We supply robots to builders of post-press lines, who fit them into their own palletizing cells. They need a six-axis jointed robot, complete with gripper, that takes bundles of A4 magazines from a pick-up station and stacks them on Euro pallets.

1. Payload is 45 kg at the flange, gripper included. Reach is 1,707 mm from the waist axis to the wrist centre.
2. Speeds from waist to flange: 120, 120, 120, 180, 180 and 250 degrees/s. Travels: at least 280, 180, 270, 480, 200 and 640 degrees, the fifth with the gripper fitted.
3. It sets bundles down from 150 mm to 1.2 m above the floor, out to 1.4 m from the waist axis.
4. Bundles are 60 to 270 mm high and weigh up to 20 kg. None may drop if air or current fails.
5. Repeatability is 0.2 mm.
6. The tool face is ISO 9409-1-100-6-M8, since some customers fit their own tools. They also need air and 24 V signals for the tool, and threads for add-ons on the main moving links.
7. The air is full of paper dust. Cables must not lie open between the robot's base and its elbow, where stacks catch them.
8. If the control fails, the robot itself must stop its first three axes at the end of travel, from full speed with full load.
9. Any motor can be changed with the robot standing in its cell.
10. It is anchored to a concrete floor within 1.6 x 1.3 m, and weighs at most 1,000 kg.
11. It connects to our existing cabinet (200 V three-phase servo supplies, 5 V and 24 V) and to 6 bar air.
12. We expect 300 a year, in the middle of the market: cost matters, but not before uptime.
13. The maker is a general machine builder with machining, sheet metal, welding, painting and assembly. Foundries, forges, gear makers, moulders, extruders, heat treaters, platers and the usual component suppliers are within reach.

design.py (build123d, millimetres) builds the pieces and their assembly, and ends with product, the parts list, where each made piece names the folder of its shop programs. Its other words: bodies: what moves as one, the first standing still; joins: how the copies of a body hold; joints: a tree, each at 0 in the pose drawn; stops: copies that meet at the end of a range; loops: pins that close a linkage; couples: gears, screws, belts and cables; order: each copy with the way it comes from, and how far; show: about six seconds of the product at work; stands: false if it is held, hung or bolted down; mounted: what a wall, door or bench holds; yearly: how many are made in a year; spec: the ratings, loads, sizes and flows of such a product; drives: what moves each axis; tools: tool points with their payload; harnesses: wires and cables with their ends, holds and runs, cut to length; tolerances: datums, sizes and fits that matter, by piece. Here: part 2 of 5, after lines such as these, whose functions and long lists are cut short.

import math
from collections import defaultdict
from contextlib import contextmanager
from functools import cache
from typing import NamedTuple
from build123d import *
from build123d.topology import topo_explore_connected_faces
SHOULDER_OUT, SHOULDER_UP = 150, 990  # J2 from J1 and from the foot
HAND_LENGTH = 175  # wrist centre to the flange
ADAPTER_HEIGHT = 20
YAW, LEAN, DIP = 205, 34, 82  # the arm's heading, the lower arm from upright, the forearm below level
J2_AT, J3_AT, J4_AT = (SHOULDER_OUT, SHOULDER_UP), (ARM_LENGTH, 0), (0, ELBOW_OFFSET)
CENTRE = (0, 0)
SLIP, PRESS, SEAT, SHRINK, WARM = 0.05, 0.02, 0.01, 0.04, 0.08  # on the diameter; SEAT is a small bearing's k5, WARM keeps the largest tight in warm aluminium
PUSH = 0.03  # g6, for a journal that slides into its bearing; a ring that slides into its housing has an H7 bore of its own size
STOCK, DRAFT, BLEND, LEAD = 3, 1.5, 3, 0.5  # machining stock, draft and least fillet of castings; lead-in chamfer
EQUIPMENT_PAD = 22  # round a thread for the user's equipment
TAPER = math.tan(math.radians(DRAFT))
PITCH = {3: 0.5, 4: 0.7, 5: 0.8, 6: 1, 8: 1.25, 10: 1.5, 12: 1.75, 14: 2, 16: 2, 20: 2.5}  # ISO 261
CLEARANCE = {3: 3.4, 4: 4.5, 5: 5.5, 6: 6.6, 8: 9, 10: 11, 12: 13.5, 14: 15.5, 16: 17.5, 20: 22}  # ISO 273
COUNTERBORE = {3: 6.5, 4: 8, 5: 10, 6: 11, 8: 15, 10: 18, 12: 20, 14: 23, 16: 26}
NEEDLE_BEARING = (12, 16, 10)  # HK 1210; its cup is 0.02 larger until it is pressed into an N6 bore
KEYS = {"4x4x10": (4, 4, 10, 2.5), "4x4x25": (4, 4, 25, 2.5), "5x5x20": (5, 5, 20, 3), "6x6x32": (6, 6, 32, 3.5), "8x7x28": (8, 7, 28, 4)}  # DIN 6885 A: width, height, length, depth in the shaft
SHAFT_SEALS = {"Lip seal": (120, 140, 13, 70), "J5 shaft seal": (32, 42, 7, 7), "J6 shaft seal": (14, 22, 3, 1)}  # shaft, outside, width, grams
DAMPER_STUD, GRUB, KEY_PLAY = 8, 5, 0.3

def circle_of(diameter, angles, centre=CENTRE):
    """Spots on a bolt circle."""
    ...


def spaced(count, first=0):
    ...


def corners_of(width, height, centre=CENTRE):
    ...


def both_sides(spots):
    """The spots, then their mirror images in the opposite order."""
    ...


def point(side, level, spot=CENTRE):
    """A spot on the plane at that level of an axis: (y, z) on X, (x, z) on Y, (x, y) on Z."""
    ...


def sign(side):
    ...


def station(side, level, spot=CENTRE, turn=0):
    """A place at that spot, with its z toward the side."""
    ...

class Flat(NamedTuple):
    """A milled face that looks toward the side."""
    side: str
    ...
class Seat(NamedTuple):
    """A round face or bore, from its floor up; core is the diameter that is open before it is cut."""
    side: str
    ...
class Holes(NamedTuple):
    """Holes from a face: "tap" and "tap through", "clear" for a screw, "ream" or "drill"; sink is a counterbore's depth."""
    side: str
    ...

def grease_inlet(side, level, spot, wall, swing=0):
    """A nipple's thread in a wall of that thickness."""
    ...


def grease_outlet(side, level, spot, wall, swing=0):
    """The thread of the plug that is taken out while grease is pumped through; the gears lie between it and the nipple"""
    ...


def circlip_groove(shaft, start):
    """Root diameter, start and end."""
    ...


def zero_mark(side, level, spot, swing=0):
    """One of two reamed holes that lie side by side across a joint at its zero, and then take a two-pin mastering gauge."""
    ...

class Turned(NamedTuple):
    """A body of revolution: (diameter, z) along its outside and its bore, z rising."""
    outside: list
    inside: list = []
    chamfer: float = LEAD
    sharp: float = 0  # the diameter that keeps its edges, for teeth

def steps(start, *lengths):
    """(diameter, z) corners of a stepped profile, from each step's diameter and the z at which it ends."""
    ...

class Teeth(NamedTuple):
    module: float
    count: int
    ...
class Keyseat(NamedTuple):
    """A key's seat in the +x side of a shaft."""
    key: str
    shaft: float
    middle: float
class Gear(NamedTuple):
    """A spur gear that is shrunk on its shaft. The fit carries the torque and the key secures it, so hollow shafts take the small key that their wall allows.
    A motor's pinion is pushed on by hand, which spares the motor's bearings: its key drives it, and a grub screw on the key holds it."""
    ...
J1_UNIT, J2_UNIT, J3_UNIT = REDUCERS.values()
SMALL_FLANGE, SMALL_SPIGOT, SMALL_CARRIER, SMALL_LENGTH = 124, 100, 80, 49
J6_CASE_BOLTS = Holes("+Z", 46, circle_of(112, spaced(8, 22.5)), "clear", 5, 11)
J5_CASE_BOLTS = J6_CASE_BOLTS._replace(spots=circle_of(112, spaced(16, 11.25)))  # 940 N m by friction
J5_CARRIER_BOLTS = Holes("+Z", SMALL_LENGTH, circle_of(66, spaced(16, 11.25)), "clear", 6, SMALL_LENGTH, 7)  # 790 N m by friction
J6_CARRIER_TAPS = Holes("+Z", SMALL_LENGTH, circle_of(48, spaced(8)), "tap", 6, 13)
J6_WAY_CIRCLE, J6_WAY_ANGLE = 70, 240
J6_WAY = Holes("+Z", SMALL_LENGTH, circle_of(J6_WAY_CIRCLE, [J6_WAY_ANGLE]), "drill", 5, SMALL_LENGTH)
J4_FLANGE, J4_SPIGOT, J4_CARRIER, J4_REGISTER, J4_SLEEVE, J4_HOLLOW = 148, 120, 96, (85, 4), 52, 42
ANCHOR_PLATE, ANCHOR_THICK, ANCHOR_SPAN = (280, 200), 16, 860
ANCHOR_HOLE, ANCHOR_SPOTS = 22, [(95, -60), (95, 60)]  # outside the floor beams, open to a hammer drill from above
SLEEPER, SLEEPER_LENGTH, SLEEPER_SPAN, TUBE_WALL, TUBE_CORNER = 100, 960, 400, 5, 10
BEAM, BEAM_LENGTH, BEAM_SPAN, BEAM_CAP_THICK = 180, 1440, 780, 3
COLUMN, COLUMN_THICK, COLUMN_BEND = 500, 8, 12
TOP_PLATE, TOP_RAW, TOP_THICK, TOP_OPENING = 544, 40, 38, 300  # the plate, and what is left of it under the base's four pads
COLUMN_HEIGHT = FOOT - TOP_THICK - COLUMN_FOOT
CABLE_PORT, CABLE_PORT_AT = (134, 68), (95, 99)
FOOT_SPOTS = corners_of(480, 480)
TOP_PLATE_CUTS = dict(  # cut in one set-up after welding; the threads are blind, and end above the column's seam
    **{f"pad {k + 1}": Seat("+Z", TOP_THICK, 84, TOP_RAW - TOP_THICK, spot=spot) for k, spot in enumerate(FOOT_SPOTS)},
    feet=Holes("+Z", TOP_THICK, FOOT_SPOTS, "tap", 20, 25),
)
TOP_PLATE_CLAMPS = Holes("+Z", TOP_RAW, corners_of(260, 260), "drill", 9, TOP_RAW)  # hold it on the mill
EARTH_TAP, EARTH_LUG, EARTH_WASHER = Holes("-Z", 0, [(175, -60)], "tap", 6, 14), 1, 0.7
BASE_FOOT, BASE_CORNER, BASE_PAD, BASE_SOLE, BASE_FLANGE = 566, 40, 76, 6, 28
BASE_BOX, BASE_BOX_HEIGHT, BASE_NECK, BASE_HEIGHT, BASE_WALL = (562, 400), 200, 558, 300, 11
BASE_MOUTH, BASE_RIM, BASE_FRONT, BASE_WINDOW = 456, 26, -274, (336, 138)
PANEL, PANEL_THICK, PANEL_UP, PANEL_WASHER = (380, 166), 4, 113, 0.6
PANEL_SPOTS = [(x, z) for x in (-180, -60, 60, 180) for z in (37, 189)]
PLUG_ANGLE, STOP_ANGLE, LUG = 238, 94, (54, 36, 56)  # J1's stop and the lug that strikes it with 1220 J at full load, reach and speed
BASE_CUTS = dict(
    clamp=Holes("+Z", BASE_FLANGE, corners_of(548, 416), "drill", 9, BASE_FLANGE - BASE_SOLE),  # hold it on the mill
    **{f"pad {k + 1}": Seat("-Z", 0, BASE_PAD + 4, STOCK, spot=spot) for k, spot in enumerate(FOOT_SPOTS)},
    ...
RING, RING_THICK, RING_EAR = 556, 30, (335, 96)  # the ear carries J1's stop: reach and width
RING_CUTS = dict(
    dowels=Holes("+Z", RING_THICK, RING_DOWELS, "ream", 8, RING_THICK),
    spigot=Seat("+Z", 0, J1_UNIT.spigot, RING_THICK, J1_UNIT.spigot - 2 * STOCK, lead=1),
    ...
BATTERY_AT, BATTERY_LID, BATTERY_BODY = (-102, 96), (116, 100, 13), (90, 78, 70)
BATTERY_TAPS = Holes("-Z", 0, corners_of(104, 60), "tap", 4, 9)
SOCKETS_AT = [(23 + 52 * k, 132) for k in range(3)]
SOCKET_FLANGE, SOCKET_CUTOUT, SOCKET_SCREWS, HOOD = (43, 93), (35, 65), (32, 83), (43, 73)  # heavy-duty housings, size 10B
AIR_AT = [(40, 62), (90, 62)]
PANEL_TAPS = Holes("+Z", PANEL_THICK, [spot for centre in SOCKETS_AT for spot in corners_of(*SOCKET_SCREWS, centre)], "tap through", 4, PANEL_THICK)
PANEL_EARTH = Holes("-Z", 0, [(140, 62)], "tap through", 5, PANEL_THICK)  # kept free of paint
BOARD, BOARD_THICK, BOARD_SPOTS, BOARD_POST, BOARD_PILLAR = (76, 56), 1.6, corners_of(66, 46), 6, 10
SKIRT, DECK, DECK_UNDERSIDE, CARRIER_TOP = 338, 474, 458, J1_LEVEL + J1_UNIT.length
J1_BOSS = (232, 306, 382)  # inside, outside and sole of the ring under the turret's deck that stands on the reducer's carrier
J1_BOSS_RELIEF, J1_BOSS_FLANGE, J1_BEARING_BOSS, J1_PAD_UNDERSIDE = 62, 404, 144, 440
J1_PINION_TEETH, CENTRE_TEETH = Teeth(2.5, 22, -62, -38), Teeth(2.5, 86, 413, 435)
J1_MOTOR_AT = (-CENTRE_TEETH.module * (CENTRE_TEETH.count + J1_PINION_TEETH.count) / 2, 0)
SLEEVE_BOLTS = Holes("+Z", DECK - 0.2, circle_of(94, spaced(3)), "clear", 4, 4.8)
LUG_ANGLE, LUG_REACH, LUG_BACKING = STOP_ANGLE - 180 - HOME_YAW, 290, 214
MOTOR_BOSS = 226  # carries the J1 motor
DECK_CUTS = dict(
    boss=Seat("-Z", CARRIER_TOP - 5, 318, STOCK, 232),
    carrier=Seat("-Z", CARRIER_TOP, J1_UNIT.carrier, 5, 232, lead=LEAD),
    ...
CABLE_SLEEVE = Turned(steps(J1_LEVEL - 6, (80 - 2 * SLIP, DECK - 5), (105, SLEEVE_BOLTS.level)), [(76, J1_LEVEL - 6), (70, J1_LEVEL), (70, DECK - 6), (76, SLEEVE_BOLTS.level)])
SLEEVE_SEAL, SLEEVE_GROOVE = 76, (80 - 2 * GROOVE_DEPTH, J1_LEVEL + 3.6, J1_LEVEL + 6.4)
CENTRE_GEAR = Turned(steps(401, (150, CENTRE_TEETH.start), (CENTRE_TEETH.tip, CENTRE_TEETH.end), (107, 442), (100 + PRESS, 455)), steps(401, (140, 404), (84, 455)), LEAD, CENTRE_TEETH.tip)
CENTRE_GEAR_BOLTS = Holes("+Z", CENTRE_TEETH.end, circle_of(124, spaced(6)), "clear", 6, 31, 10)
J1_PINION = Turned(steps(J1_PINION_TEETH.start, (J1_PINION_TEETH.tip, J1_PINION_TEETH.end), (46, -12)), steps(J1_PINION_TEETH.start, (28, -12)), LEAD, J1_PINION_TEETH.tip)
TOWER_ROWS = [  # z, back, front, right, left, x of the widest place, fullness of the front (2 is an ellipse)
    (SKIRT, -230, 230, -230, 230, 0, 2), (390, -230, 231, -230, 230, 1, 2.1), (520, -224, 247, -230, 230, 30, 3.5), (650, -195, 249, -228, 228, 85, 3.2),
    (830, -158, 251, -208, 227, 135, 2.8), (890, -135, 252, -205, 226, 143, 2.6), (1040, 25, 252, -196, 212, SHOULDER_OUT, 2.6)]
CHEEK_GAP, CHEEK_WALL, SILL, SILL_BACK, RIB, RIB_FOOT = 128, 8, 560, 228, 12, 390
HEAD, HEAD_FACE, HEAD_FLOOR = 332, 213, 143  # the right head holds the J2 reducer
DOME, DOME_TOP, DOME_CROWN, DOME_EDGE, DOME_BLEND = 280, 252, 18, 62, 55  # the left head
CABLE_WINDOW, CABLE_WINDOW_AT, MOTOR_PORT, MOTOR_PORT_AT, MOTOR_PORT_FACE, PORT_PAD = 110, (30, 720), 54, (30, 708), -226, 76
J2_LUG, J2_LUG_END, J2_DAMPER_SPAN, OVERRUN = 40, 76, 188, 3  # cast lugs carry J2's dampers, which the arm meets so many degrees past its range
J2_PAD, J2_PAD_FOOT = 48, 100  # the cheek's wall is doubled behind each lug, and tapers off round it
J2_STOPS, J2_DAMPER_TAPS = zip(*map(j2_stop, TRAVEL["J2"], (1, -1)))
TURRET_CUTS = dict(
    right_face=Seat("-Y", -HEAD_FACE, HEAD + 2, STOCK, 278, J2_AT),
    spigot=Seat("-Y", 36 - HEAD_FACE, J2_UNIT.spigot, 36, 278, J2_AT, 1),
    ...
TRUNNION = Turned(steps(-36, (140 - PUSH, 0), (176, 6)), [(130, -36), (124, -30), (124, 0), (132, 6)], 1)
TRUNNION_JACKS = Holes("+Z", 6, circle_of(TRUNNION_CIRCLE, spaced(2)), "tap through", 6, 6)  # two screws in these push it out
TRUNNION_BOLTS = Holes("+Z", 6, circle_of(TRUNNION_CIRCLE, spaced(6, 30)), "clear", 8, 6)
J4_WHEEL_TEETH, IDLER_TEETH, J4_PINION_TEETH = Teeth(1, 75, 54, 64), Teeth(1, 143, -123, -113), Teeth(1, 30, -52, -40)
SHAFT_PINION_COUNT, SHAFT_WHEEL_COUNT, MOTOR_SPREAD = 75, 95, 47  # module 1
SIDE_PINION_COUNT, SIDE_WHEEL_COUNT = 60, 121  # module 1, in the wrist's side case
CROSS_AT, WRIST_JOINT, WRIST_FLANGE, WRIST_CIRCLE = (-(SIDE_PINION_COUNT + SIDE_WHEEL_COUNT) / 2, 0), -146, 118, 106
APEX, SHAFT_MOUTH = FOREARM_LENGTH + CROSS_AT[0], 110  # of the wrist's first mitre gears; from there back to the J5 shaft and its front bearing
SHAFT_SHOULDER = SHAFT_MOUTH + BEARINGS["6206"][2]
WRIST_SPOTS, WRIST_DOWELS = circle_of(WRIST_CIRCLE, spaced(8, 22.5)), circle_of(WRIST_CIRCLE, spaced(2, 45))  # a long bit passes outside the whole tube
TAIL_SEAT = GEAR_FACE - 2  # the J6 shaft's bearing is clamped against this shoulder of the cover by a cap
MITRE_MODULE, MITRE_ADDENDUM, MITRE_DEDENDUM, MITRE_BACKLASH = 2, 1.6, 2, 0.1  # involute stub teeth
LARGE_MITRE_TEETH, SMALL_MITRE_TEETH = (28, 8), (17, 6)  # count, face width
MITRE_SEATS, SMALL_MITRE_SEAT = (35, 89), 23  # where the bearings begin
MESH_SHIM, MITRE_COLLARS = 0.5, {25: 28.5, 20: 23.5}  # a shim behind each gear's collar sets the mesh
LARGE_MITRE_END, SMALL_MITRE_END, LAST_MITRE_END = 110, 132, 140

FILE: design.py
J5_PLANE, J6_PLANE = 98, 111  # where the side gears begin
LARGE_MITRE_SHANK, LARGE_MITRE_BORE = steps(33, (MITRE_COLLARS[25], MITRE_SEATS[0] - MESH_SHIM), (25 + SEAT, LARGE_MITRE_END)), [(32 - SEAT, 30), (27, 31.5), (14, LARGE_MITRE_END)]
SMALL_MITRE_COLLAR, LAST_MITRE_SHOULDER = (MITRE_COLLARS[20], SMALL_MITRE_SEAT - MESH_SHIM), 34.5
SMALL_MITRE_SHANK = steps(21, SMALL_MITRE_COLLAR, (20 + SEAT, 31), (12 + SEAT, SMALL_MITRE_END))
LAST_MITRE_SHANK = steps(21, SMALL_MITRE_COLLAR, (20 + SEAT, LAST_MITRE_SHOULDER), (12 - PUSH, LAST_MITRE_END))  # the J6 reducer slides over it and its key by hand
LARGE_MITRE_GROOVE, LAST_MITRE_GROOVE = circlip_groove(25, 96), circlip_groove(20, 31)
# The wrist's two input gears end in involute splines, which slide into the drive shafts: the wrist comes off as a unit, by its eight screws
J5_SPLINE, J6_SPLINE, SPLINE_RELIEF = Teeth(0.8, 29, SHAFT_MOUTH, 128), Teeth(0.8, 12, 140, 156, 0.4), 2
J5_MITRE_SHANK = steps(33, (MITRE_COLLARS[25], MITRE_SEATS[0] - MESH_SHIM), (25 + SEAT, 99.5), (21, J5_SPLINE.start))
J6_MITRE_SHANK = steps(21, SMALL_MITRE_COLLAR, (20 + SEAT, 31), (12 - SEAT, J5_SPLINE.end + 2), (8, J6_SPLINE.start))
NEEDLE_SEAT = J5_SPLINE.end - NEEDLE_BEARING[2]
LARGE_MITRE_KEY, SMALL_MITRE_KEY, LAST_MITRE_KEY = Keyseat("4x4x10", 25, J5_PLANE + 6), Keyseat("4x4x10", 12, J6_PLANE + 6), Keyseat("4x4x25", 12, 125)
SMALL_MITRE_TAP = Holes("+Z", SMALL_MITRE_END, [CENTRE], "tap", 4, 8)  # a stud in it draws the side gear and the bearing on, so no force reaches the teeth
# The J5 shaft is located by its front bearing in the forearm tube, and its tail floats in the J4 reducer; the J6 shaft is located in the gear cover
J5_TAIL, J6_TAIL = APEX + 116, APEX - TAIL_SEAT  # where their rear bearings begin
J5_WHEEL_TEETH, J6_WHEEL_TEETH = (Teeth(1, SHAFT_WHEEL_COUNT, start, start + 10) for start in (J5_TAIL + 9, J6_TAIL - 13))
J5_SHAFT_END = J5_WHEEL_TEETH.end + 1
J6_SEAL_LEVEL = J5_SHAFT_END - 3.5
J5_BORE, J5_TRACK, J5_TRACK_END = 20, 22, 380  # the tube's own bore stays 2 clear of the J6 shaft; the guide band's track is drilled true to the journals
J5_LAND, J6_LAND = J5_TAIL - 16, J6_SEAL_LEVEL - 4  # where the seals' hardened and ground lands begin
J5_SHAFT = Turned(steps(SHAFT_MOUTH, (30 + SEAT, SHAFT_SHOULDER), (34, J5_LAND), (32, J5_TAIL), (30 + SEAT, J5_SHAFT_END)),
                  [*steps(SHAFT_MOUTH, (J5_TRACK, J5_TRACK_END)), *steps(J5_TRACK_END + 0.4, (J5_BORE, J6_SEAL_LEVEL), (SHAFT_SEALS["J6 shaft seal"][1], J5_SHAFT_END))], 0.3)
J6_SHAFT = Turned(steps(J6_SPLINE.start, (16, J6_LAND), (14, J6_WHEEL_TEETH.start), (12 + SEAT, J6_TAIL + 11)), steps(J6_SPLINE.start, (9.5, J6_SPLINE.end + 10)))
J6_TAIL_GROOVE = circlip_groove(12, J6_TAIL + 8)
PINION_HUB = (27, -12)
GEARS = {
    "J4 pinion": Gear(J4_PINION_TEETH, 14, "5x5x20", PINION_HUB, grub=-24),
    "J5 pinion": Gear(Teeth(1, SHAFT_PINION_COUNT, -39, -29), 14, "5x5x20", PINION_HUB, grub=-20),
    "J6 pinion": Gear(Teeth(1, SHAFT_PINION_COUNT, -27, -17), 14, "5x5x20", PINION_HUB, grub=-31, nose=9),
    "J4 wheel": Gear(J4_WHEEL_TEETH, J4_SLEEVE - PRESS, "4x4x10", puller=4),
    "J5 wheel": Gear(J5_WHEEL_TEETH, 30 - SEAT, "4x4x10", puller=6),
    "J6 wheel": Gear(J6_WHEEL_TEETH, 12 - SEAT, "4x4x10", puller=6),
    "J5 side pinion": Gear(Teeth(1, SIDE_PINION_COUNT, J5_PLANE, J5_PLANE + 9), 25 - SEAT, "4x4x10", (38, J5_PLANE + 12)),
    "J5 side wheel": Gear(Teeth(1, SIDE_WHEEL_COUNT, J5_PLANE, J5_PLANE + 8), 25 - PRESS, "4x4x10", (38, J5_PLANE + 12)),
    "J6 side pinion": Gear(Teeth(1, SIDE_PINION_COUNT, J6_PLANE, J6_PLANE + 8), 12 - SEAT, "4x4x10", (22, J6_PLANE + 12)),
    "J6 side wheel": Gear(Teeth(1, SIDE_WHEEL_COUNT, J6_PLANE, J6_PLANE + 8), 12 - SEAT, "4x4x10", (22, J6_PLANE + 12)),
}
# A PTFE band on a bonded collar steadies the J6 shaft in the J5 shaft, which lifts its whirling speed to three times its top speed
GUIDE_GROOVE, GUIDE_BAND = (J5_TRACK - 3.4, J5_TRACK_END - 16, J5_TRACK_END - 6), (J5_TRACK - 0.4, 9.7)
GUIDE_COLLAR = Turned(*[steps(GUIDE_GROOVE[1] - 3, (d, GUIDE_GROOVE[2] + 3)) for d in (J5_TRACK - 1.4, 16 + SLIP)], 0.3)
BEARING_SPACER = Turned(steps(31, (41.9, 45)), steps(31, (36, 45)), 0.3)  # these two take the thrust of the last mitre pair
THRUST_SLEEVE = Turned(steps(LAST_MITRE_SHOULDER, (20, 109)), steps(LAST_MITRE_SHOULDER, (12.2, 109)))
J5_SHAFT_KEY, J6_SHAFT_KEY = Keyseat("4x4x10", 30, J5_WHEEL_TEETH.start + 5), Keyseat("4x4x10", 12, J6_WHEEL_TEETH.start + 5)
COLLAR, CARTRIDGE_END = CROSS_AT[0] - WRIST_JOINT, SHAFT_MOUTH - 0.2  # its skirt keeps the J5 shaft's front bearing in its seat
CARTRIDGE = Turned(steps(35, (62 - SLIP, COLLAR), (68, COLLAR + 4), (62 - SLIP, CARTRIDGE_END)), steps(35, (37 - SEAT, 42), (33, MITRE_SEATS[1]), (37 - SEAT, 96), (54, CARTRIDGE_END)))
CASE_ROUND, CASE_END, CASE_INNER, CASE_FACE = 148, 76, -50, -96
BEVEL_BOX, BEVEL_BOX_FACE, WRIST_NECK = 80, 42, 77
WRIST_COVER_SPOTS = [*circle_of(137, (-105, -35, 35, 105)), (-72, 42), (-72, -42)]
WRIST_COVER_DOWELS = circle_of(137, (-70, 70))
BEVEL_CAP_BOLTS = Holes("+Z", 4, circle_of(70, spaced(4, 45)), "clear", 4, 4)
WRIST_CUTS = dict(
    side=Flat("-Y", CASE_FACE, (-130, -77), (77, 77)),
    flange=Seat("-Y", -80, 127, 16, 94),
    spigot=Seat("-Y", CASE_INNER + 1, SMALL_SPIGOT, 31, 94, lead=LEAD),
    reducer=Holes("-Y", -80, J5_CASE_BOLTS.spots, "tap", 5, 16),
    outer_bearing=Seat("-Y", CASE_FACE + 7, 37 - SEAT, 7, 0, CROSS_AT, LEAD),
    passage=Seat("-Y", -41, 33, 48, 27, CROSS_AT),
    cover=Holes("-Y", CASE_FACE, WRIST_COVER_SPOTS, "tap", 4, 10),
    dowels=Holes("-Y", CASE_FACE, WRIST_COVER_DOWELS, "ream", 4, 8),
    cap_face=Seat("+Y", BEVEL_BOX_FACE, BEVEL_BOX + 2, STOCK, 54, CROSS_AT),
    room=Seat("+Y", -35, 60, BEVEL_BOX_FACE + 35, 27, CROSS_AT, LEAD),
    inner_bearing=Seat("+Y", -42, 37 - SEAT, 7, 0, CROSS_AT),
    cap=Holes("+Y", BEVEL_BOX_FACE, circle_of(70, spaced(4, 45), CROSS_AT), "tap", 4, 9.5),
    joint=Seat("-X", WRIST_JOINT, WRIST_FLANGE + 2, STOCK, 52),
    cartridge=Seat("-X", -102, 62, -102 - WRIST_JOINT, 52, lead=LEAD),
    tube=Holes("-X", WRIST_JOINT, WRIST_SPOTS, "tap through", 6, 14),
    tube_dowels=Holes("-X", WRIST_JOINT, WRIST_DOWELS, "ream", 6, 13),
    **grease_outlet("-Z", -BEVEL_BOX / 2, (CROSS_AT[0], -20), 11),
    j5_zero=zero_mark("+Z", CASE_ROUND / 2, (0, CASE_INNER - 8)),
)
BEVEL_CAP = Turned(steps(-4, (60 - SLIP, 0), (79, 4)))
BEVEL_CAP_GREASE = Holes("+Z", 4, [CENTRE], "tap through", 6, 8)
COVER_ROOM, COVER_RIM, COVER_TOP, HUMP, HUMP_END = -121, -127, -138, 76, 42
GEAR_ROOMS = {"wheel": (127, CENTRE), "pinion": (66, CROSS_AT)}
WRIST_COVER_CUTS = dict(
    face=Flat("+Y", CASE_FACE, (-130, -77), (77, 77)),
    **{f"{name} room": Seat("+Y", COVER_ROOM, d, CASE_FACE - COVER_ROOM, 0, spot) for name, (d, spot) in GEAR_ROOMS.items()},
    **{f"{name} bearing": Seat("+Y", -SMALL_MITRE_END - 1, 28, SMALL_MITRE_END + 1 + COVER_ROOM, 0, spot, LEAD) for name, (_, spot) in GEAR_ROOMS.items()},
    housing=Holes("+Y", CASE_FACE, WRIST_COVER_SPOTS, "clear", 4, CASE_FACE - COVER_RIM),
    dowels=Holes("+Y", CASE_FACE, WRIST_COVER_DOWELS, "ream", 4, CASE_FACE - COVER_RIM),
    **grease_inlet("-Y", COVER_RIM, (52, 0), COVER_ROOM - COVER_RIM),
    **grease_outlet("-Y", COVER_RIM, (-54, 0), COVER_ROOM - COVER_RIM),
)
KNUCKLE, KNUCKLE_FACE, BELL, BELL_END = 92, -48, 149, 155
BELL_ROWS = [(0, -44, 44, 43), (30, -46, 52, 35), (55, -46, 59, 30), (78, -48, 66, 38), (95, -61, 71, 55), (112, -73, 73, 73)]  # x, y from, y to, half height
J6_LEVEL = 108
TILT_CUTS = dict(
    side=Seat("-Y", KNUCKLE_FACE, KNUCKLE + 4, STOCK),
    carrier=Seat("-Y", KNUCKLE_FACE + 3, SMALL_CARRIER, 3, lead=LEAD),
    pivot_bearing=Seat("-Y", -23, 42 - SEAT, 22, lead=LEAD),
    room=Seat("-Y", 21, 39, 44),
    pivot=Holes("-Y", KNUCKLE_FACE + 3, J5_CARRIER_BOLTS.spots, "tap", 6, 15),
    front=Seat("+X", BELL_END, BELL + 2, STOCK, 94),
    flange=Seat("+X", J6_LEVEL + 35, 128, BELL_END - J6_LEVEL - 35, 94),
    spigot=Seat("+X", J6_LEVEL - 2, SMALL_SPIGOT, 37, 46, lead=LEAD),
    turn_bearing=Seat("+X", 23, 42 - SEAT, 17),
    mouth=Seat("+X", 8, 38, 15),
    reducer=Holes("+X", J6_LEVEL + 35, J6_CASE_BOLTS.spots, "tap", 5, 16),
    **grease_inlet("+Y", -KNUCKLE_FACE, (-8, 0), 28),
    **grease_outlet("-X", -KNUCKLE / 2, (-10, 0), 28),
    j6_outlet=grease_outlet("-Z", -BELL_ROWS[2][3] - 0.5, (BELL_ROWS[2][0], 3), 10)["outlet"],
    j5_zero=zero_mark("+Z", KNUCKLE / 2, (0, KNUCKLE_FACE + 10)),
    line_clamp=Holes("+Y", BELL / 2, [(134, 0)], "tap", 5, 11),
    j6_zero=zero_mark("+Y", BELL / 2, (BELL_END - 7, 0)),
)
# ISO 9409-1-100-6-M8
FLANGE_BACK = J6_LEVEL + SMALL_LENGTH - HAND_LENGTH
TOOL_FLANGE = Turned(steps(FLANGE_BACK - 2, (90, -15), (125, 0)), steps(-6, (63, 0)))  # closed in the middle: it is the lid of the J6 reducer's grease
TOOL_FLANGE_REGISTER = Seat("-Z", FLANGE_BACK, SMALL_CARRIER, 2, lead=LEAD)
TOOL_FLANGE_GREASE = dict(**grease_inlet("+X", 62.5, (0, -9), 30, J6_WAY_ANGLE), way=Holes("-Z", FLANGE_BACK, J6_WAY.spots, "drill", 4, 9))
TOOL_SPOTS, TOOL_DOWEL = circle_of(100, spaced(6, 30)), circle_of(100, [0])
TOOL_FLANGE_CUTS = dict(reducer=Holes("+Z", -6, J6_CARRIER_TAPS.spots, "clear", 6, 12, 7), tool=Holes("+Z", 0, TOOL_SPOTS, "tap through", 8, 15), dowel=Holes("+Z", 0, TOOL_DOWEL, "ream", 8, 10))
TOOL_FLANGE_ZERO = zero_mark("+X", 62.5, (0, -8))

# ---------------------------------------------------------------- gripper: z = 0 on its roof, tines toward +y
ADAPTER = Turned(steps(0, (270, 12), (125, ADAPTER_HEIGHT), (63 - SLIP, ADAPTER_HEIGHT + 5)), steps(0, (40, ADAPTER_HEIGHT + 5)))
ROOF_SPOTS, ROOF_DOWELS, INLET_AT = circle_of(240, spaced(4, YAW + 45)), circle_of(240, spaced(2, YAW)), (42, 86)  # a straight driver passes the wrist's side case
CLAMP_ANGLE, CLAMP_REACH, CLAMP_WIDTH = 128, 16, 12  # P-clamps hold the tool line on both sides of J6
ADAPTER_CUTS = dict(flange=Holes("-Z", 0, TOOL_SPOTS, "clear", 8, ADAPTER_HEIGHT, 9, YAW + 90), dowel=Holes("+Z", ADAPTER_HEIGHT, TOOL_DOWEL, "ream", 8, 11, 0, YAW + 90),
                    roof=Holes("+Z", 12, ROOF_SPOTS, "clear", 8, 12, 5), roof_dowels=Holes("+Z", 12, ROOF_DOWELS, "ream", 6, 12), gland=Seat("+Z", -0.5, 30, 12.5, spot=INLET_AT),
                    line_clamp=Holes("+Z", 12, circle_of(216, [CLAMP_ANGLE]), "tap through", 5, 12))
CASING, CASING_DEPTH, CASING_HEIGHT, CASING_BAND, CASING_STRIP, CASING_THICK, CASING_BEND = 470, 440, 500, 110, 70, 1.5, 2
FRAME_THICK, FRAME_BEND, FRAME_HEIGHT, FRAME_BACK, FRAME_FRONT, FRAME_ARM = 3, 4, 640, -216, -15, (196, 60)
FRAME_WINDOW, FRAME_WINDOW_DOWN = (360, 380), 260
FRAME_HALF = CASING / 2 - CASING_THICK
ROOF_THICK, ROOF_HALF = 12, FRAME_HALF - FRAME_THICK
CEILING = -CASING_THICK - ROOF_THICK
EDGE_SPOTS = [(y, CEILING + ROOF_THICK / 2) for y in (-185, -60, 60, 185)]
STRIP_SPOTS = [(-165, -235), (-165, -480)]
PIVOT_AT, ANCHOR_AT, CROSSBAR_AT, TINE_PIN_AT = (-10, -60), (-185, -60), (-10, -255), (-10, -680)
ROD, FORK_SPAN, FORK_ROD, FORK_TOP, FORK_BOTTOM, FORK_SLOT = 12, 160, (25, 20), -45, -690, (12.4, 26)
BLOCK, BLOCK_SCREWS = (15, 40, 60), 26
BLOCKS_AT = [(-100.5, PIVOT_AT[0]), (100.5, PIVOT_AT[0]), (-16, ANCHOR_AT[0]), (16, ANCHOR_AT[0])]
PIVOT_ROD, CROSSBAR = Turned(steps(-108, (ROD - SLIP, 108))), Turned(steps(-92.5, (ROD - SLIP, 92.5)))
TINE_THICK, TINE_LIFT, TINE_PIN, HEEL, HEEL_FACE = 12, 22.3, 8, 67, -2  # the upright heel bears in a groove in the rod's back, so the pin carries 750 N
TINE = [(-17, -10, 4), (63, -10), (205, 2, 2), (205, 7, 2), (28, 7), (18, 11), (HEEL_FACE - 1.5, 11, 4), (HEEL_FACE - 1.5, HEEL - 14), (HEEL_FACE, HEEL - 12), (HEEL_FACE, HEEL, 2), (-12, HEEL, 3), (-17, 11)]
STRIPPER, STAY_LENGTH, STAY_AT = (30, 20), 190, (0, -560)
STAY_BAR, STAY_BAR_SPOTS = (450, 30, 15), both_sides([(212, STAY_AT[1])])  # leads the stay's thrust into the frame's sides
STRIPPER_Y = FRAME_BACK + FRAME_THICK + STAY_BAR[1] + STAY_LENGTH + STRIPPER[1] / 2
JAW, JAW_CROWN, JAW_AT, JAW_TOP, JAW_STROKE, SWING_STROKE = (40, 130, 25), 6, (0, 100), -343, 280, 40  # the jaw closes to 25 above the tines; the least bundle is 50
JAW_CYLINDER, SWING_BORE, SWING_BARREL = (46, JAW_STROKE + 44), 50, 57
VALVES_AT, VALVES, GRIPPER_BOARD_AT, SENSOR_AT = (-165, -40), (50, 90, 40), (165, -40), (48, 150)  # the sensor looks down between jaw and tine
SWITCH, SWITCH_SUNK, SWING_SWITCHES, JAW_SWITCH_AT = (6, 6, 24), 2, (85 + SWING_STROKE, 85), (9, -27)  # beside the pistons with the fork in, the fork out and the jaw up
INLET, CONDUIT, CLIP_REACH, CLIP_LUG = 20, 12.2, 20, 2
CLAMP_EYE = (-CLAMP_REACH, CONDUIT / 2 + CLIP_LUG)
ROOF_WINDOWS = [((128, 128), (148, 132)), ((150, 106), (137, -143))]  # size and middle of each pair
ROOF_CUTS = dict(
    adapter=Holes("+Z", -CASING_THICK, ROOF_SPOTS, "tap through", 8, ROOF_THICK),
    dowels=Holes("+Z", -CASING_THICK, ROOF_DOWELS, "ream", 6, ROOF_THICK),
    blocks=Holes("+Z", -CASING_THICK, [(x, y + k * BLOCK_SCREWS / 2) for x, y in BLOCKS_AT for k in (-1, 1)], "clear", 6, ROOF_THICK, 7),
    stripper=Holes("+Z", -CASING_THICK, both_sides([(8, STRIPPER_Y)]), "clear", 6, ROOF_THICK, 7),
    cylinder=Holes("+Z", -CASING_THICK, corners_of(32.5, 32.5, JAW_AT), "clear", 6, ROOF_THICK, 7),  # ISO 21287, bore 32
    valves=Holes("+Z", -CASING_THICK, [(VALVES_AT[0], VALVES_AT[1] + k * 30) for k in (-1, 1)], "clear", 4, ROOF_THICK, 7),
    sensor=Holes("+Z", -CASING_THICK, [(SENSOR_AT[0], SENSOR_AT[1] + k * 10) for k in (-1, 1)], "clear", 4, ROOF_THICK, 7),
    board=Holes("-Z", CEILING, corners_of(66, 46, GRIPPER_BOARD_AT), "tap", 3, 7),
    left=Holes("-X", -ROOF_HALF, EDGE_SPOTS, "tap", 4, 10),
    right=Holes("+X", ROOF_HALF, EDGE_SPOTS, "tap", 4, 10),
)
STRIP_BOLTS = [Holes(side, sign(side) * FRAME_HALF, STRIP_SPOTS, "clear", 4, FRAME_THICK) for side in ("-X", "+X")]
STAY_BOLT, STAY_TAP = Holes("-Y", FRAME_BACK, [STAY_AT], "clear", 6, FRAME_THICK), Holes("-Y", -STRIPPER[1] / 2, [STAY_AT], "tap through", 6, STRIPPER[1])
STAY_BAR_BOLTS = STAY_BOLT._replace(spots=STAY_BAR_SPOTS)
STAY_BAR_CUTS = dict(stay=Holes("-Y", FRAME_BACK + FRAME_THICK, [STAY_AT], "clear", 6, STAY_BAR[1]), frame=Holes("-Y", FRAME_BACK + FRAME_THICK, STAY_BAR_SPOTS, "tap", 6, 15))
BLOCK_CUTS = dict(bush=Holes("+X", BLOCK[0] / 2, [(0, PIVOT_AT[1] - CEILING)], "ream", 14, BLOCK[0]), roof=Holes("+Z", 0, [(0, k * BLOCK_SCREWS / 2) for k in (-1, 1)], "tap", 6, 17))
FORK_ROD_CUTS = dict(rods=Holes("+X", FORK_ROD[0] / 2, [PIVOT_AT, CROSSBAR_AT], "ream", ROD, FORK_ROD[0]), pin=Holes("+X", FORK_ROD[0] / 2, [TINE_PIN_AT], "ream", TINE_PIN, FORK_ROD[0]),
                     grubs=Holes("+Y", 0, [(0, PIVOT_AT[1]), (0, CROSSBAR_AT[1])], "tap through", 5, 7))
TINE_EYE = Holes("+Z", TINE_THICK, [CENTRE], "ream", TINE_PIN + 2, TINE_THICK)
HEEL_FLOOR, HEEL_GROOVE = TINE_PIN_AT[0] + HEEL_FACE, (TINE_PIN_AT[1] + 10, TINE_PIN_AT[1] + HEEL + 1)  # the middles of the groove's ends
STRIPPER_TAPS = Holes("+Z", CEILING, both_sides([(8, 0)]), "tap", 6, 17)
JAW_BOLT = Holes("-Z", -JAW[2], [CENTRE], "clear", 8, JAW[2], 12)

# ---------------------------------------------------------------- cable brackets: a foot, and a tongue that the harness is tied to
BRACKET_THICK, BRACKET_BEND, BRACKET_FOOT, BRACKET_SPOTS = 4, 4, (32, 22), [(-8, -14), (8, -14)]
BRACKET_BOLTS = Holes("-Z", 0, BRACKET_SPOTS, "clear", 4, BRACKET_THICK)
BRACKETS = {
    "Base bracket": [(16, 160), (110, 160), (110, 176), (-16, 176)],
    "Turret bracket": [(16, 20), (73, 90), (73, 160), (57, 160), (57, 110), (-16, 30)],
    "Hub bracket": [(16, 132), (-38, 132), (-38, 118), (-6, 118), (-6, 100), (-16, 70)],
    "Head bracket": [(16, 18), (8, 24), (8, 32), (46, 32), (46, 46), (-16, 46)],
    "Elbow bracket": [(16, 148), (-24, 148), (-24, 134), (4, 134), (4, 120), (-16, 90)],
    "Duct bracket": [(16, 20), (8, 40), (8, 90), (-8, 90), (-8, 40), (-16, 20)],
}


# ================================================================ features
def plane(axis, level=0):
    return {"X": Plane.YZ.offset(level), "Y": Plane.XZ.offset(-level), "Z": Plane.XY.offset(level)}[axis]


def outline(corners, on=Plane.XY):
    """A sketch of a polygon; a corner with a third number is rounded to that radius."""
    with BuildSketch(on) as sketch:
        Polygon(*[corner[:2] for corner in corners], align=None)
        for u, v, radius in [corner for corner in corners if len(corner) == 3]:
            fillet(sketch.vertices().sort_by_distance((u, v, 0))[0], radius)
    return sketch.sketch


def pear(d0, d1, span, on=Plane.XY):
    """A sketch of two circles and their tangents; the second lies span toward -x."""
    lean = math.degrees(math.asin((d0 - d1) / 2 / span))
    big, small = circle_of(d0, (90 + lean, 0, -90 - lean)), circle_of(d1, (-90 - lean, 180, 90 + lean), (-span, 0))
    with BuildSketch(on) as sketch:
        with BuildLine():
            ThreePointArc(*big)
            Line(big[2], small[0])
            ThreePointArc(*small)
            Line(small[2], big[0])
        make_face()
    return sketch.sketch


def barrel(axis, d, start, end, spot=CENTRE, d_end=None, mode=Mode.ADD):
    """A cylinder or cone along an axis."""
    with Locations(station(axis, (start + end) / 2, spot)):
        if d_end is None:
            Cylinder(d / 2, end - start, mode=mode)
        else:
            Cone(d / 2, d_end / 2, end - start, mode=mode)


def block(x0, x1, y0, y1, z0, z1, mode=Mode.ADD):
    with Locations((x0, y0, z0)):
        Box(x1 - x0, y1 - y0, z1 - z0, align=Align.MIN, mode=mode)


def revolved(corners):
    """The solid that (radius, z) corners sweep about z."""
    with BuildPart() as solid:
        revolve(outline(corners, Plane.XZ), Axis.Z)
    return solid.part


def contours(shape):
    """(radius, z) along the outside and the bore of a turned shape, with its square edges chamfered."""
    def chamfered(profile, outward):
        line = [Vector(d / 2, z) for d, z in profile]
        line = [line[0] - Vector(2 * outward, 0), *line, line[-1] - Vector(2 * outward, 0)]
        corners = []
        for before, here, after in zip(line, line[1:], line[2:]):
            into, out = (here - before).normalized(), (after - here).normalized()
            size = min(shape.chamfer, (here - before).length / 2, (after - here).length / 2)
            square = into.cross(out).Z * outward > 0.99 and abs(2 * here.X - shape.sharp) > 0.001
            corners += [here - into * size, here + out * size] if square else [here]
        return [(corner.X, corner.Y) for corner in corners]

    outside, inside = chamfered(shape.outside, 1), chamfered(shape.inside, -1) if shape.inside else []
    if inside and shape.inside[0][1] > shape.outside[0][1]:  # a blind bore
        inside[:2] = [(shape.inside[0][0] / 2, shape.inside[0][1])]
    if inside and shape.inside[-1][1] < shape.outside[-1][1]:
        inside[-2:] = [(shape.inside[-1][0] / 2, shape.inside[-1][1])]
    return outside, inside

def section(shape):
    """The half section of a turned shape, as a sketch on the XZ plane."""
    outside, inside = contours(shape)
    if not inside:
        inside = [(0, outside[0][1]), (0, outside[-1][1])]
    elif inside[0][1] > outside[0][1]:
        inside = [(0, outside[0][1]), (0, inside[0][1]), *inside]
    elif inside[-1][1] < outside[-1][1]:
        inside = [*inside, (0, inside[-1][1]), (0, outside[-1][1])]
    return outline(outside + inside[::-1], Plane.XZ)


def hole_section(holes):
    """(radius, z) of one hole. Threads are plain at the major diameter; under a blind one the tap drill goes three pitches on."""
    radius, depth = (CLEARANCE[holes.size] if holes.kind == "clear" else holes.size) / 2, holes.depth
    mouth = [(radius, 0)]
    if holes.sink:  # at a dowel's hole it is only drilled, and ends in the drill's cone
        wide = COUNTERBORE[holes.size] / 2
        mouth = [(wide, 0), (wide, -holes.sink), (radius, -holes.sink - 0.6 * (wide - radius) * (holes.kind == "ream"))]
    if holes.kind != "tap":
        return [(0, 0), *mouth, (radius, -depth), (0, -depth)]
    pitch = holes.pitch or PITCH[holes.size]
    core, floor = radius - pitch / 2, -depth - 3 * pitch
    return [(0, 0), *mouth, (radius, -depth), (core, -depth), (core, floor), (0, floor - 0.36 * core)]


def cutters(feature):
    """The solids that a face, a seat or a set of holes takes away."""
    if isinstance(feature, Flat):
        low, high = point(feature.side, feature.level, feature.low), point(feature.side, feature.level + sign(feature.side) * (feature.stock + 1), feature.high)
        return [Solid.make_box(*map(abs, high - low), Plane(tuple(map(min, low, high))))]
    if isinstance(feature, Seat):
        radius, top, lead = feature.d / 2, feature.height, feature.lead
        wall = [(radius, top - lead), (radius + lead, top)] if lead else [(radius, top)]
        return [station(feature.side, feature.level, feature.spot) * revolved([(0, 0), (radius, 0), *wall, (0, top)])]
    drill = revolved(hole_section(feature))
    return [place * drill for place in feature.places(feature.sink)]


def machine(*features):
    """Cuts faces, seats and holes from the part that is being built."""
    if features:
        add([solid for feature in features for solid in cutters(feature)], mode=Mode.SUBTRACT)


def half_tooth(module, count, radius, shift=0, thinner=0):
    """Half the angle, in radians, that a 20 degree involute tooth spans at a radius."""
    pressure = math.radians(20)
    roll = math.acos(min(1, module * count / 2 * math.cos(pressure) / radius))
    thickness = module * (math.pi / 2 + 2 * shift * math.tan(pressure)) - thinner
    return thickness / (module * count) + math.tan(pressure) - pressure - math.tan(roll) + roll


def tooth_line(teeth, socket=False):
    """The outline of involute teeth, one of which points along +x; that of a spline's socket is larger by the play."""
    module, count, root = teeth.module, teeth.count, teeth.root / 2
    tip, thinner = (teeth.tip / 2 + 0.2 * module, 0) if socket else (teeth.tip / 2, teeth.backlash)
    foot = max(module * count / 2 * math.cos(math.radians(20)), root + 0.35 * module)
    flank = [(r, math.degrees(half_tooth(module, count, r, teeth.shift, thinner))) for r in (foot, (foot + tip) / 2, tip)]
    flank.insert(0, (root, flank[0][1] + math.degrees(0.22 * module / root)))
    edges = []
    for middle in spaced(count):
        up, down = ([circle_of(2 * r, [middle + k * half])[0] for r, half in flank] for k in (-1, 1))
        following = circle_of(2 * root, [middle + 360 / count - flank[0][1]])[0]
        edges += [Edge.make_line(*up[:2]), Edge.make_three_point_arc(*up[1:]), Edge.make_line(up[3], down[3]),
                  Edge.make_three_point_arc(*down[:0:-1]), Edge.make_line(down[1], down[0]), Edge.make_line(down[0], following)]
    return Wire(edges)


def hob(teeth):
    """Gives the blank's plain rim its teeth."""
    with BuildSketch(plane("Z", teeth.start)) as gaps:
        add(Face(Wire.make_circle(teeth.tip / 2 + 1), [tooth_line(teeth)]), clean=False)
    extrude(gaps.sketch, teeth.end - teeth.start, mode=Mode.SUBTRACT)


def spline_socket(teeth):
    with BuildSketch(plane("Z", teeth.start)) as socket:
        add(Face(tooth_line(teeth, socket=True)), clean=False)
    extrude(socket.sketch, teeth.end + SPLINE_RELIEF - teeth.start, mode=Mode.SUBTRACT)


def key_plane(seat):
    return Plane((seat.shaft / 2 - KEYS[seat.key][3], 0, seat.middle), (0, 0, 1), (1, 0, 0))


def keyseat(seat):
    width, height, length, _ = KEYS[seat.key]
    with BuildSketch(key_plane(seat)) as slot:
        SlotOverall(length, width)
    extrude(slot.sketch, height, mode=Mode.SUBTRACT)


def keyway_reach(key, bore):
    _, height, _, sunk = KEYS[key]
    return bore / 2 + height - sunk + KEY_PLAY


def keyway(key, bore, start, end):
    block(0, keyway_reach(key, bore), -KEYS[key][0] / 2, KEYS[key][0] / 2, start, end, Mode.SUBTRACT)


def mitre_point(along, above):
    """(diameter, z) of a point that lies so far along a mitre gear's pitch cone, and so far above it."""
    return (along + above) * math.sqrt(2), (along - above) / math.sqrt(2)


def mitre_blank(teeth, shank, bore=()):
    count, face = teeth
    cone = MITRE_MODULE * count / math.sqrt(2)
    toe, heel, back = mitre_point(cone - face, MITRE_ADDENDUM * (1 - face / cone)), mitre_point(cone, MITRE_ADDENDUM), mitre_point(cone, -1.6 * MITRE_MODULE)
    return Turned([toe, heel, back, (back[0], shank[0][1]), *shank], steps(toe[1], *bore), 0.3)


def splined(blank, teeth):
    """The blank with a spline's plain end, which has a lead-in."""
    return blank._replace(outside=[*blank.outside, (teeth.tip, teeth.start), (teeth.tip, teeth.end - 1.5), (teeth.tip - 2, teeth.end)], chamfer=0.2)


LARGE_MITRE = mitre_blank(LARGE_MITRE_TEETH, LARGE_MITRE_SHANK, [(38, 22), *LARGE_MITRE_BORE])
J5_MITRE = splined(mitre_blank(LARGE_MITRE_TEETH, J5_MITRE_SHANK, [(38, 22), *LARGE_MITRE_BORE[:-1], (14, NEEDLE_SEAT), (NEEDLE_BEARING[1] - SEAT, J5_SPLINE.end)]), J5_SPLINE)
J6_MITRE = splined(mitre_blank(SMALL_MITRE_TEETH, J6_MITRE_SHANK), J6_SPLINE)
SMALL_MITRE, LAST_MITRE = (mitre_blank(SMALL_MITRE_TEETH, shank) for shank in (SMALL_MITRE_SHANK, LAST_MITRE_SHANK))


def mitre_flank(count):
    """Points of the involute flank on the back cone (Tredgold): across the gap, and above the pitch cone."""
    virtual = count * math.sqrt(2)
    pitch = MITRE_MODULE * virtual / 2
    radii = [pitch - MITRE_DEDENDUM + k * (MITRE_DEDENDUM + 1.3 * MITRE_MODULE) / 6 for k in range(7)]
    gaps = [math.pi / virtual - half_tooth(MITRE_MODULE, virtual, r, 0, MITRE_BACKLASH) for r in radii]
    return [(r * math.sin(gap), r * math.cos(gap) - pitch) for r, gap in zip(radii, gaps)]


def mitre_gap(count):
    """One tooth gap, on the +x side; it tapers toward the apex."""
    with BuildPart() as gap:
        for share in (0.55, 1.15):
            reach = share * MITRE_MODULE * count / 2
            right, left = ([(k * share * u, -share * v) for u, v in mitre_flank(count)] for k in (1, -1))
            with BuildSketch(Plane((reach, 0, reach), (0, 1, 0), (1, 0, 1))):
                with BuildLine():
                    Spline(*right)
                    Line(right[-1], left[-1])
                    Spline(*left[::-1])
                    Line(left[0], right[0])
                make_face()
        loft(ruled=True)
    return gap.part


def cut_mitre_teeth(count):
    gap = mitre_gap(count)
    with Locations(*[Rot(0, 0, angle) for angle in spaced(count, 180 / count)]):
        add(gap, mode=Mode.SUBTRACT)


def groove(root, start, end):
    revolve(outline([(root / 2, start), (root / 2 + 5, start), (root / 2 + 5, end), (root / 2, end)], Plane.XZ), Axis.Z, mode=Mode.SUBTRACT)


def turned(shape, *features):
    with BuildPart() as part:
        revolve(section(shape), Axis.Z)
        machine(*features)
    return part.part


def eased(rows, count):
    """So many rows at even steps, on smooth curves that pass through the given ones and never overshoot them."""
    rates = [[(v - u) / (b[0] - a[0]) for u, v in zip(a, b)] for a, b in zip(rows, rows[1:])]
    slopes = [rates[0], *([2 * p * q / (p + q) if p * q > 0 else 0 for p, q in zip(a, b)] for a, b in zip(rates, rates[1:])), rates[-1]]
    for level in [rows[0][0] + (rows[-1][0] - rows[0][0]) * k / (count - 1) for k in range(count)]:
        k = sum(row[0] < level for row in rows[1:-1])
        span = rows[k + 1][0] - rows[k][0]
        t = (level - rows[k][0]) / span
        yield [a + t * t * (3 - 2 * t) * (b - a) + span * t * (1 - t) * ((1 - t) * p - t * q) for a, b, p, q in zip(*rows[k:k + 2], *slopes[k:k + 2])]


def inside_corners(part):
    """The edges at which two faces of a part meet in a valley."""
    def valley(edge):
        normals = [Face(face).normal_at(edge @ 0.5) for face in topo_explore_connected_faces(edge, part)]
        return normals[0].get_angle(normals[-1]) > 15 and part.is_inside(edge @ 0.5 + (normals[0] - normals[-1]).normalized() * 0.3)

    return part.edges().filter_by(valley)


def equipment_pad(holes):
    """The cast pad of an equipment thread, with its stock."""
    with Locations(holes.places(-EQUIPMENT_PAD / 3)):
        Cone(EQUIPMENT_PAD / 2, EQUIPMENT_PAD / 2 - 2, EQUIPMENT_PAD / 3 + STOCK, align=(Align.CENTER, Align.CENTER, Align.MIN))


def casting(skin, room, features):
    with BuildPart() as part:
        add(skin)
        add(room, mode=Mode.SUBTRACT)
        machine(*features.values())
    return part.part


# ================================================================ pedestal
def box_tube(size, length):
    with BuildPart() as tube:
        with BuildSketch(Plane.YZ):
            RectangleRounded(size, size, TUBE_CORNER)
            RectangleRounded(size - 2 * TUBE_WALL, size - 2 * TUBE_WALL, TUBE_CORNER - TUBE_WALL, mode=Mode.SUBTRACT)
        extrude(amount=length / 2, both=True)
    return tube.part


def channel(half, back, ends, thick, bend):
    """Corners of a U of sheet: its web lies on back, and its legs reach to ends."""
    inner = back + math.copysign(thick, ends[0] - back)
    return [(-half, ends[0]), (-half, back, bend + thick), (half, back, bend + thick), (half, ends[1]),
            (half - thick, ends[1]), (half - thick, inner, bend), (thick - half, inner, bend), (thick - half, ends[0])]


def make_sleeper():
    return box_tube(SLEEPER, SLEEPER_LENGTH)


def make_floor_beam():
    return box_tube(BEAM, BEAM_LENGTH)


def make_beam_cap():
    with BuildPart() as cap:
        with BuildSketch():
            RectangleRounded(BEAM - TUBE_WALL, BEAM - TUBE_WALL, TUBE_CORNER - 2)
        extrude(amount=BEAM_CAP_THICK)
    return cap.part


def make_anchor_plate():
    with BuildPart() as plate:
        with BuildSketch():
            RectangleRounded(*ANCHOR_PLATE, 10)
            with Locations(*ANCHOR_SPOTS):
                Circle(ANCHOR_HOLE / 2, mode=Mode.SUBTRACT)
        extrude(amount=ANCHOR_THICK)
    return plate.part


def make_column_half():
    with BuildPart() as half:
        extrude(outline(channel(COLUMN / 2, -COLUMN / 2, (0, 0), COLUMN_THICK, COLUMN_BEND)), COLUMN_HEIGHT)
        with BuildSketch(Plane.XZ), Locations(CABLE_PORT_AT):
            SlotOverall(*CABLE_PORT)
        extrude(amount=COLUMN, mode=Mode.SUBTRACT)
    return half.part


def pedestal_top_flat():
    with BuildSketch() as flat:
        RectangleRounded(TOP_PLATE, TOP_PLATE, 30)
        Circle(TOP_OPENING / 2, mode=Mode.SUBTRACT)
    return flat.sketch


def make_pedestal_top():
    with BuildPart() as plate:
        extrude(pedestal_top_flat(), TOP_RAW)
        machine(*TOP_PLATE_CUTS.values(), TOP_PLATE_CLAMPS, EARTH_TAP)
    return plate.part


# ================================================================ base and J1
def base_body(inset, bottom, box_top, neck_top):
    """Two crossed boxes round a neck, all drafted upward."""
    length, width = (size - 2 * inset for size in BASE_BOX)
    for turn in (0, 90):
        with BuildSketch(plane("Z", bottom)) as box:
            RectangleRounded(length, width, 14, rotation=turn)
        extrude(box.sketch, box_top - bottom, taper=DRAFT)
    neck = BASE_NECK - 2 * inset
    barrel("Z", neck, bottom, neck_top, d_end=neck - 2 * TAPER * (neck_top - bottom))


def base_skin():
    with BuildPart() as skin:
        with BuildSketch(plane("Z", BASE_SOLE)):
            RectangleRounded(BASE_FOOT, BASE_FOOT, BASE_CORNER)
        extrude(amount=BASE_FLANGE - BASE_SOLE, taper=DRAFT)
        for spot in FOOT_SPOTS:
            barrel("Z", BASE_PAD - 2, -STOCK, BASE_SOLE, spot, BASE_PAD)
        base_body(0, BASE_SOLE, BASE_BOX_HEIGHT, BASE_HEIGHT + STOCK)
        fillet(inside_corners(skin.solid()).filter_by_position(Axis.Z, BASE_FLANGE - 1, BASE_BOX_HEIGHT - 1), BLEND)
    return skin.part


def base_room():
    with BuildPart() as room:
        base_body(BASE_WALL, BASE_SOLE - 1, BASE_BOX_HEIGHT - BASE_WALL, BASE_HEIGHT - BASE_RIM)
        block(-200, 200, -300, BASE_FRONT + 16, 0, BASE_BOX_HEIGHT, Mode.SUBTRACT)  # the thick wall behind the connector plate
        block(-205, 205, -290, BASE_FRONT, BASE_FLANGE, BASE_BOX_HEIGHT + 10)
        barrel("Z", BASE_MOUTH, BASE_BOX_HEIGHT, BASE_HEIGHT + STOCK + 1)
        with BuildSketch(plane("Y", BASE_FRONT)), Locations((0, PANEL_UP)):
            RectangleRounded(*BASE_WINDOW, 10)
        extrude(amount=-30)
    return room.part


def make_base():
    return casting(base_skin(), base_room(), BASE_CUTS)


def base_ring_flat():
    reach, width = RING_EAR
    with BuildSketch() as flat:
        Circle(RING / 2)
        with PolarLocations(reach / 2, 1, STOP_ANGLE):
            RectangleRounded(reach, width, 10)
        fillet(flat.vertices().sort_by_distance(point("Z", 0, circle_of(RING, [STOP_ANGLE])[0]))[:2], 15)
        Circle(RING_CUTS["spigot"].core / 2, mode=Mode.SUBTRACT)
    return flat.sketch


def make_base_ring():
    with BuildPart() as ring:
        extrude(base_ring_flat(), RING_THICK)
        machine(*RING_CUTS.values())
    return ring.part


def make_stop(stop):
    edge = [(x, stop.half(x)) for x in (stop.outer, stop.inner)]
    with BuildPart() as wedge:
        extrude(outline([*edge, *[(x, -y) for x, y in reversed(edge)]]), stop.height)
        machine(*stop.fixings.values(), *stop.taps())
    return wedge.part


def connector_plate_flat():
    with BuildSketch() as flat:
        with Locations((0, PANEL_UP)):
            RectangleRounded(*PANEL, 6)
        with Locations(BATTERY_AT):
            RectangleRounded(BATTERY_BODY[0] + 2, BATTERY_BODY[1] + 2, 2, mode=Mode.SUBTRACT)
            with Locations(*BATTERY_TAPS.spots):
                Circle(CLEARANCE[4] / 2, mode=Mode.SUBTRACT)
        with Locations(*SOCKETS_AT):
            RectangleRounded(*SOCKET_CUTOUT, 2, mode=Mode.SUBTRACT)
        with Locations(*AIR_AT):
            Circle(7.25, mode=Mode.SUBTRACT)
        with Locations(*PANEL_SPOTS):
            Circle(CLEARANCE[5] / 2, mode=Mode.SUBTRACT)
    return flat.sketch


def make_connector_plate():
    with BuildPart() as plate:
        extrude(connector_plate_flat(), PANEL_THICK)
        machine(PANEL_TAPS, PANEL_EARTH)
    return plate.part


def make_board():
    with BuildPart() as board:
        with BuildSketch():
            Rectangle(*BOARD)
            with Locations(*BOARD_SPOTS):
                Circle(1.6, mode=Mode.SUBTRACT)
        extrude(amount=BOARD_THICK)
    return board.part


def make_cable_sleeve():
    with BuildPart() as sleeve:
        revolve(section(CABLE_SLEEVE), Axis.Z)
        groove(*SLEEVE_GROOVE)
        machine(SLEEVE_BOLTS)
    return sleeve.part


def make_centre_gear():
    with BuildPart() as gear:
        revolve(section(CENTRE_GEAR), Axis.Z)
        hob(CENTRE_TEETH)
        machine(CENTRE_GEAR_BOLTS)
    return gear.part


def make_j1_pinion():
    with BuildPart() as pinion:
        revolve(section(J1_PINION), Axis.Z)
        hob(J1_PINION_TEETH)
        keyway("8x7x28", 28, J1_PINION_TEETH.start, 0)
    return pinion.part


# ================================================================ turret and J2
def tower_section(z, back, front, right, left, middle, fullness, wall):
    """An oval with an elliptic back and a fuller front."""
    spots = []
    for along, across in circle_of(2, spaced(24, 180)):
        reach, power = (front - wall - middle, fullness) if along > 0 else (middle - back - wall, 2)
        swell = (abs(along) ** power + abs(across) ** power) ** (-1 / power)
        spots.append(Vector(middle + reach * swell * along, ((left if across > 0 else -right) - wall) * swell * across, z))
    return Face(Wire([Edge.make_spline(spots, periodic=True, parameters=list(range(len(spots) + 1)))]))


def tower(wall=0):
    with BuildPart() as body:
        loft([tower_section(*row, wall) for row in eased(TOWER_ROWS, 21)])
    return body.part


def dome(wall=0):
    """The left head, about y: a low crown with a wide round edge."""
    top, radius = DOME_TOP - wall, DOME / 2 - wall
    with BuildPart() as head:
        with BuildSketch(Plane.ZY) as profile:
            with BuildLine():
                Polyline((0, top), (0, 0), (radius + TAPER * (top - DOME_CROWN), 0), (radius, top - DOME_CROWN))
                TangentArc((0, top), (radius, top - DOME_CROWN), tangent=(1, 0))
            make_face()
            fillet(profile.vertices().sort_by_distance((radius, top, 0))[0], DOME_EDGE - wall)
        revolve(axis=Axis.Y)
    return Pos(point("Y", 0, J2_AT)) * head.part


@cache
def turret_skin():
    with BuildPart() as skin:
        add([tower(), dome()])
        block(-400, 400, -CHEEK_GAP, CHEEK_GAP, SILL + 40, SHOULDER_UP + HEAD, Mode.SUBTRACT)  # the gap between the cheeks
        fillet(inside_corners(skin.solid()).filter_by_position(Axis.Z, SHOULDER_UP - DOME, SHOULDER_UP), DOME_BLEND)
        barrel("Y", HEAD - 5, -HEAD_FACE - STOCK, -CHEEK_GAP, J2_AT, HEAD)
        fillet(inside_corners(skin.solid()).filter_by_position(Axis.Z, SHOULDER_UP - DOME, SHOULDER_UP), 2 * BLEND)
        for floor, front, radius in ((DECK, SILL_BACK, 8), (SILL, 400, 16)):  # the deck, and the sill in front of it
            with BuildSketch(plane("X", front)), Locations((0, floor)):
                RectangleRounded(2 * CHEEK_GAP, 200, radius, align=(Align.CENTER, Align.MIN))
            extrude(amount=-800, mode=Mode.SUBTRACT)
        for spot, taps in zip(J2_STOPS, J2_DAMPER_TAPS):
            for level in (CHEEK_GAP, -J2_LUG_END):
                with BuildSketch(plane("Y", level)), Locations(spot):
                    RectangleRounded(J2_LUG, J2_LUG, 5, rotation=-taps.lean)
                extrude(amount=CHEEK_GAP - J2_LUG_END)
        fillet(inside_corners(skin.solid()).filter_by_position(Axis.Z, SILL + 20, SHOULDER_UP), BLEND)
        barrel("Z", MOTOR_BOSS, SKIRT, DECK + STOCK, J1_MOTOR_AT)
        equipment_pad(TURRET_CUTS["mount"])
        barrel("Y", PORT_PAD, MOTOR_PORT_FACE, MOTOR_PORT_FACE + 26, MOTOR_PORT_AT, PORT_PAD + 30)
        with BuildSketch(plane("Z", SKIRT)), PolarLocations(LUG_REACH - LUG[0] / 2, 1, LUG_ANGLE):  # J1's stop lug
            RectangleRounded(*LUG[:2], 4)
        extrude(amount=LUG[2], taper=DRAFT)
        fillet(inside_corners(skin.solid()).filter_by_position(Axis.X, -LUG_REACH, LUG[0] - LUG_REACH), BLEND)
    return skin.part


@cache
def turret_room():
    inner, rim = CHEEK_GAP + CHEEK_WALL, TURRET_CUTS["cap_bore"]
    with BuildPart() as room:
        add([tower(CHEEK_WALL), dome(CHEEK_WALL)])
        block(-300, 300, -300, 300, DECK_UNDERSIDE, DECK, Mode.SUBTRACT)
        block(-300, 400, -inner, inner, DECK, SHOULDER_UP + HEAD, Mode.SUBTRACT)
        for level, inside in ((J1_BOSS[2], J1_BOSS[0]), (J1_PAD_UNDERSIDE, J1_BOSS[0] - 12)):  # wider round the heads of its bolts
            with BuildSketch(plane("Z", level)):
                Circle(J1_BOSS[1] / 2)
                Circle(inside / 2, mode=Mode.SUBTRACT)
            extrude(amount=DECK - level, mode=Mode.SUBTRACT)
        block(-J1_BOSS_RELIEF, J1_BOSS_RELIEF, -170, 170, J1_BOSS_FLANGE, DECK_UNDERSIDE)  # cores the ring out where it has no bolts
        with Locations(*[Rot(0, 0, turn) for turn in spaced(2)]):  # ribs lead the cheeks' walls into the boss on J1
            block(-300, 300, CHEEK_GAP, CHEEK_GAP + RIB, RIB_FOOT, DECK, Mode.SUBTRACT)
            block(-RIB / 2, RIB / 2, CHEEK_GAP, 300, RIB_FOOT, DECK, Mode.SUBTRACT)
        barrel("Z", J1_BEARING_BOSS, J1_PAD_UNDERSIDE, DECK, mode=Mode.SUBTRACT)
        barrel("Z", MOTOR_BOSS - 2, J1_PAD_UNDERSIDE, DECK, J1_MOTOR_AT, mode=Mode.SUBTRACT)  # the motor's pad
        with Locations((-30, 0, 0)):
            barrel("Z", 104, 392, DECK, J1_MOTOR_AT, mode=Mode.SUBTRACT)  # the pinion's chamber
            barrel("Z", 84, 399, 450, J1_MOTOR_AT)
        for spot, floor in ((J1_MOTOR_AT, 399), (CENTRE, RIB_FOOT)):
            barrel("Z", 72, floor, DECK + STOCK + 1, spot)
        barrel("Z", DECK_CUTS["bearing"].core, RIB_FOOT, DECK_CUTS["relief"].level - STOCK)
        with Locations(Rot(0, 0, LUG_ANGLE)):
            block(LUG_BACKING, LUG_REACH, -100, 100, SKIRT - 1, DECK, Mode.SUBTRACT)  # thickens the skirt behind the lug
        barrel("Y", CABLE_WINDOW, -inner - 10, inner + 10, CABLE_WINDOW_AT)
        for spot in J2_STOPS:  # pads back the lugs of the stops
            barrel("Y", J2_PAD, -inner - CHEEK_WALL, -inner, spot, J2_PAD_FOOT, Mode.SUBTRACT)
            barrel("Y", J2_PAD_FOOT, inner, inner + CHEEK_WALL, spot, J2_PAD, Mode.SUBTRACT)
        barrel("Y", HEAD - 8, -HEAD_FACE, 0, J2_AT, mode=Mode.SUBTRACT)  # the reducer's barrel
        barrel("Y", 226, 0, HEAD_FLOOR + STOCK, J2_AT, mode=Mode.SUBTRACT)  # the trunnion's boss
        barrel("Y", rim.d + 40, rim.level + 1, DOME_TOP, J2_AT, mode=Mode.SUBTRACT)  # the cap's rim
        barrel("Y", rim.core, rim.level, DOME_TOP + 1, J2_AT)
        barrel("Y", TURRET_CUTS["bore"].core, CHEEK_GAP - 1, 160, J2_AT)
        barrel("Y", J2_UNIT.spigot - 2 * STOCK, -HEAD_FACE - STOCK - 1, -150, J2_AT)
        barrel("Y", J2_UNIT.spigot + 4, 35 - HEAD_FACE, 1 - CHEEK_GAP, J2_AT)
        barrel("Y", MOTOR_PORT, MOTOR_PORT_FACE - 1, -190, MOTOR_PORT_AT)
        barrel("Y", PORT_PAD - 6, MOTOR_PORT_FACE + CHEEK_WALL, -190, MOTOR_PORT_AT, PORT_PAD + 14)
    return room.part


def make_turret():
    return casting(turret_skin(), turret_room(), {**DECK_CUTS, **TURRET_CUTS})


def make_trunnion():
    return turned(TRUNNION, TRUNNION_BOLTS, TRUNNION_JACKS)
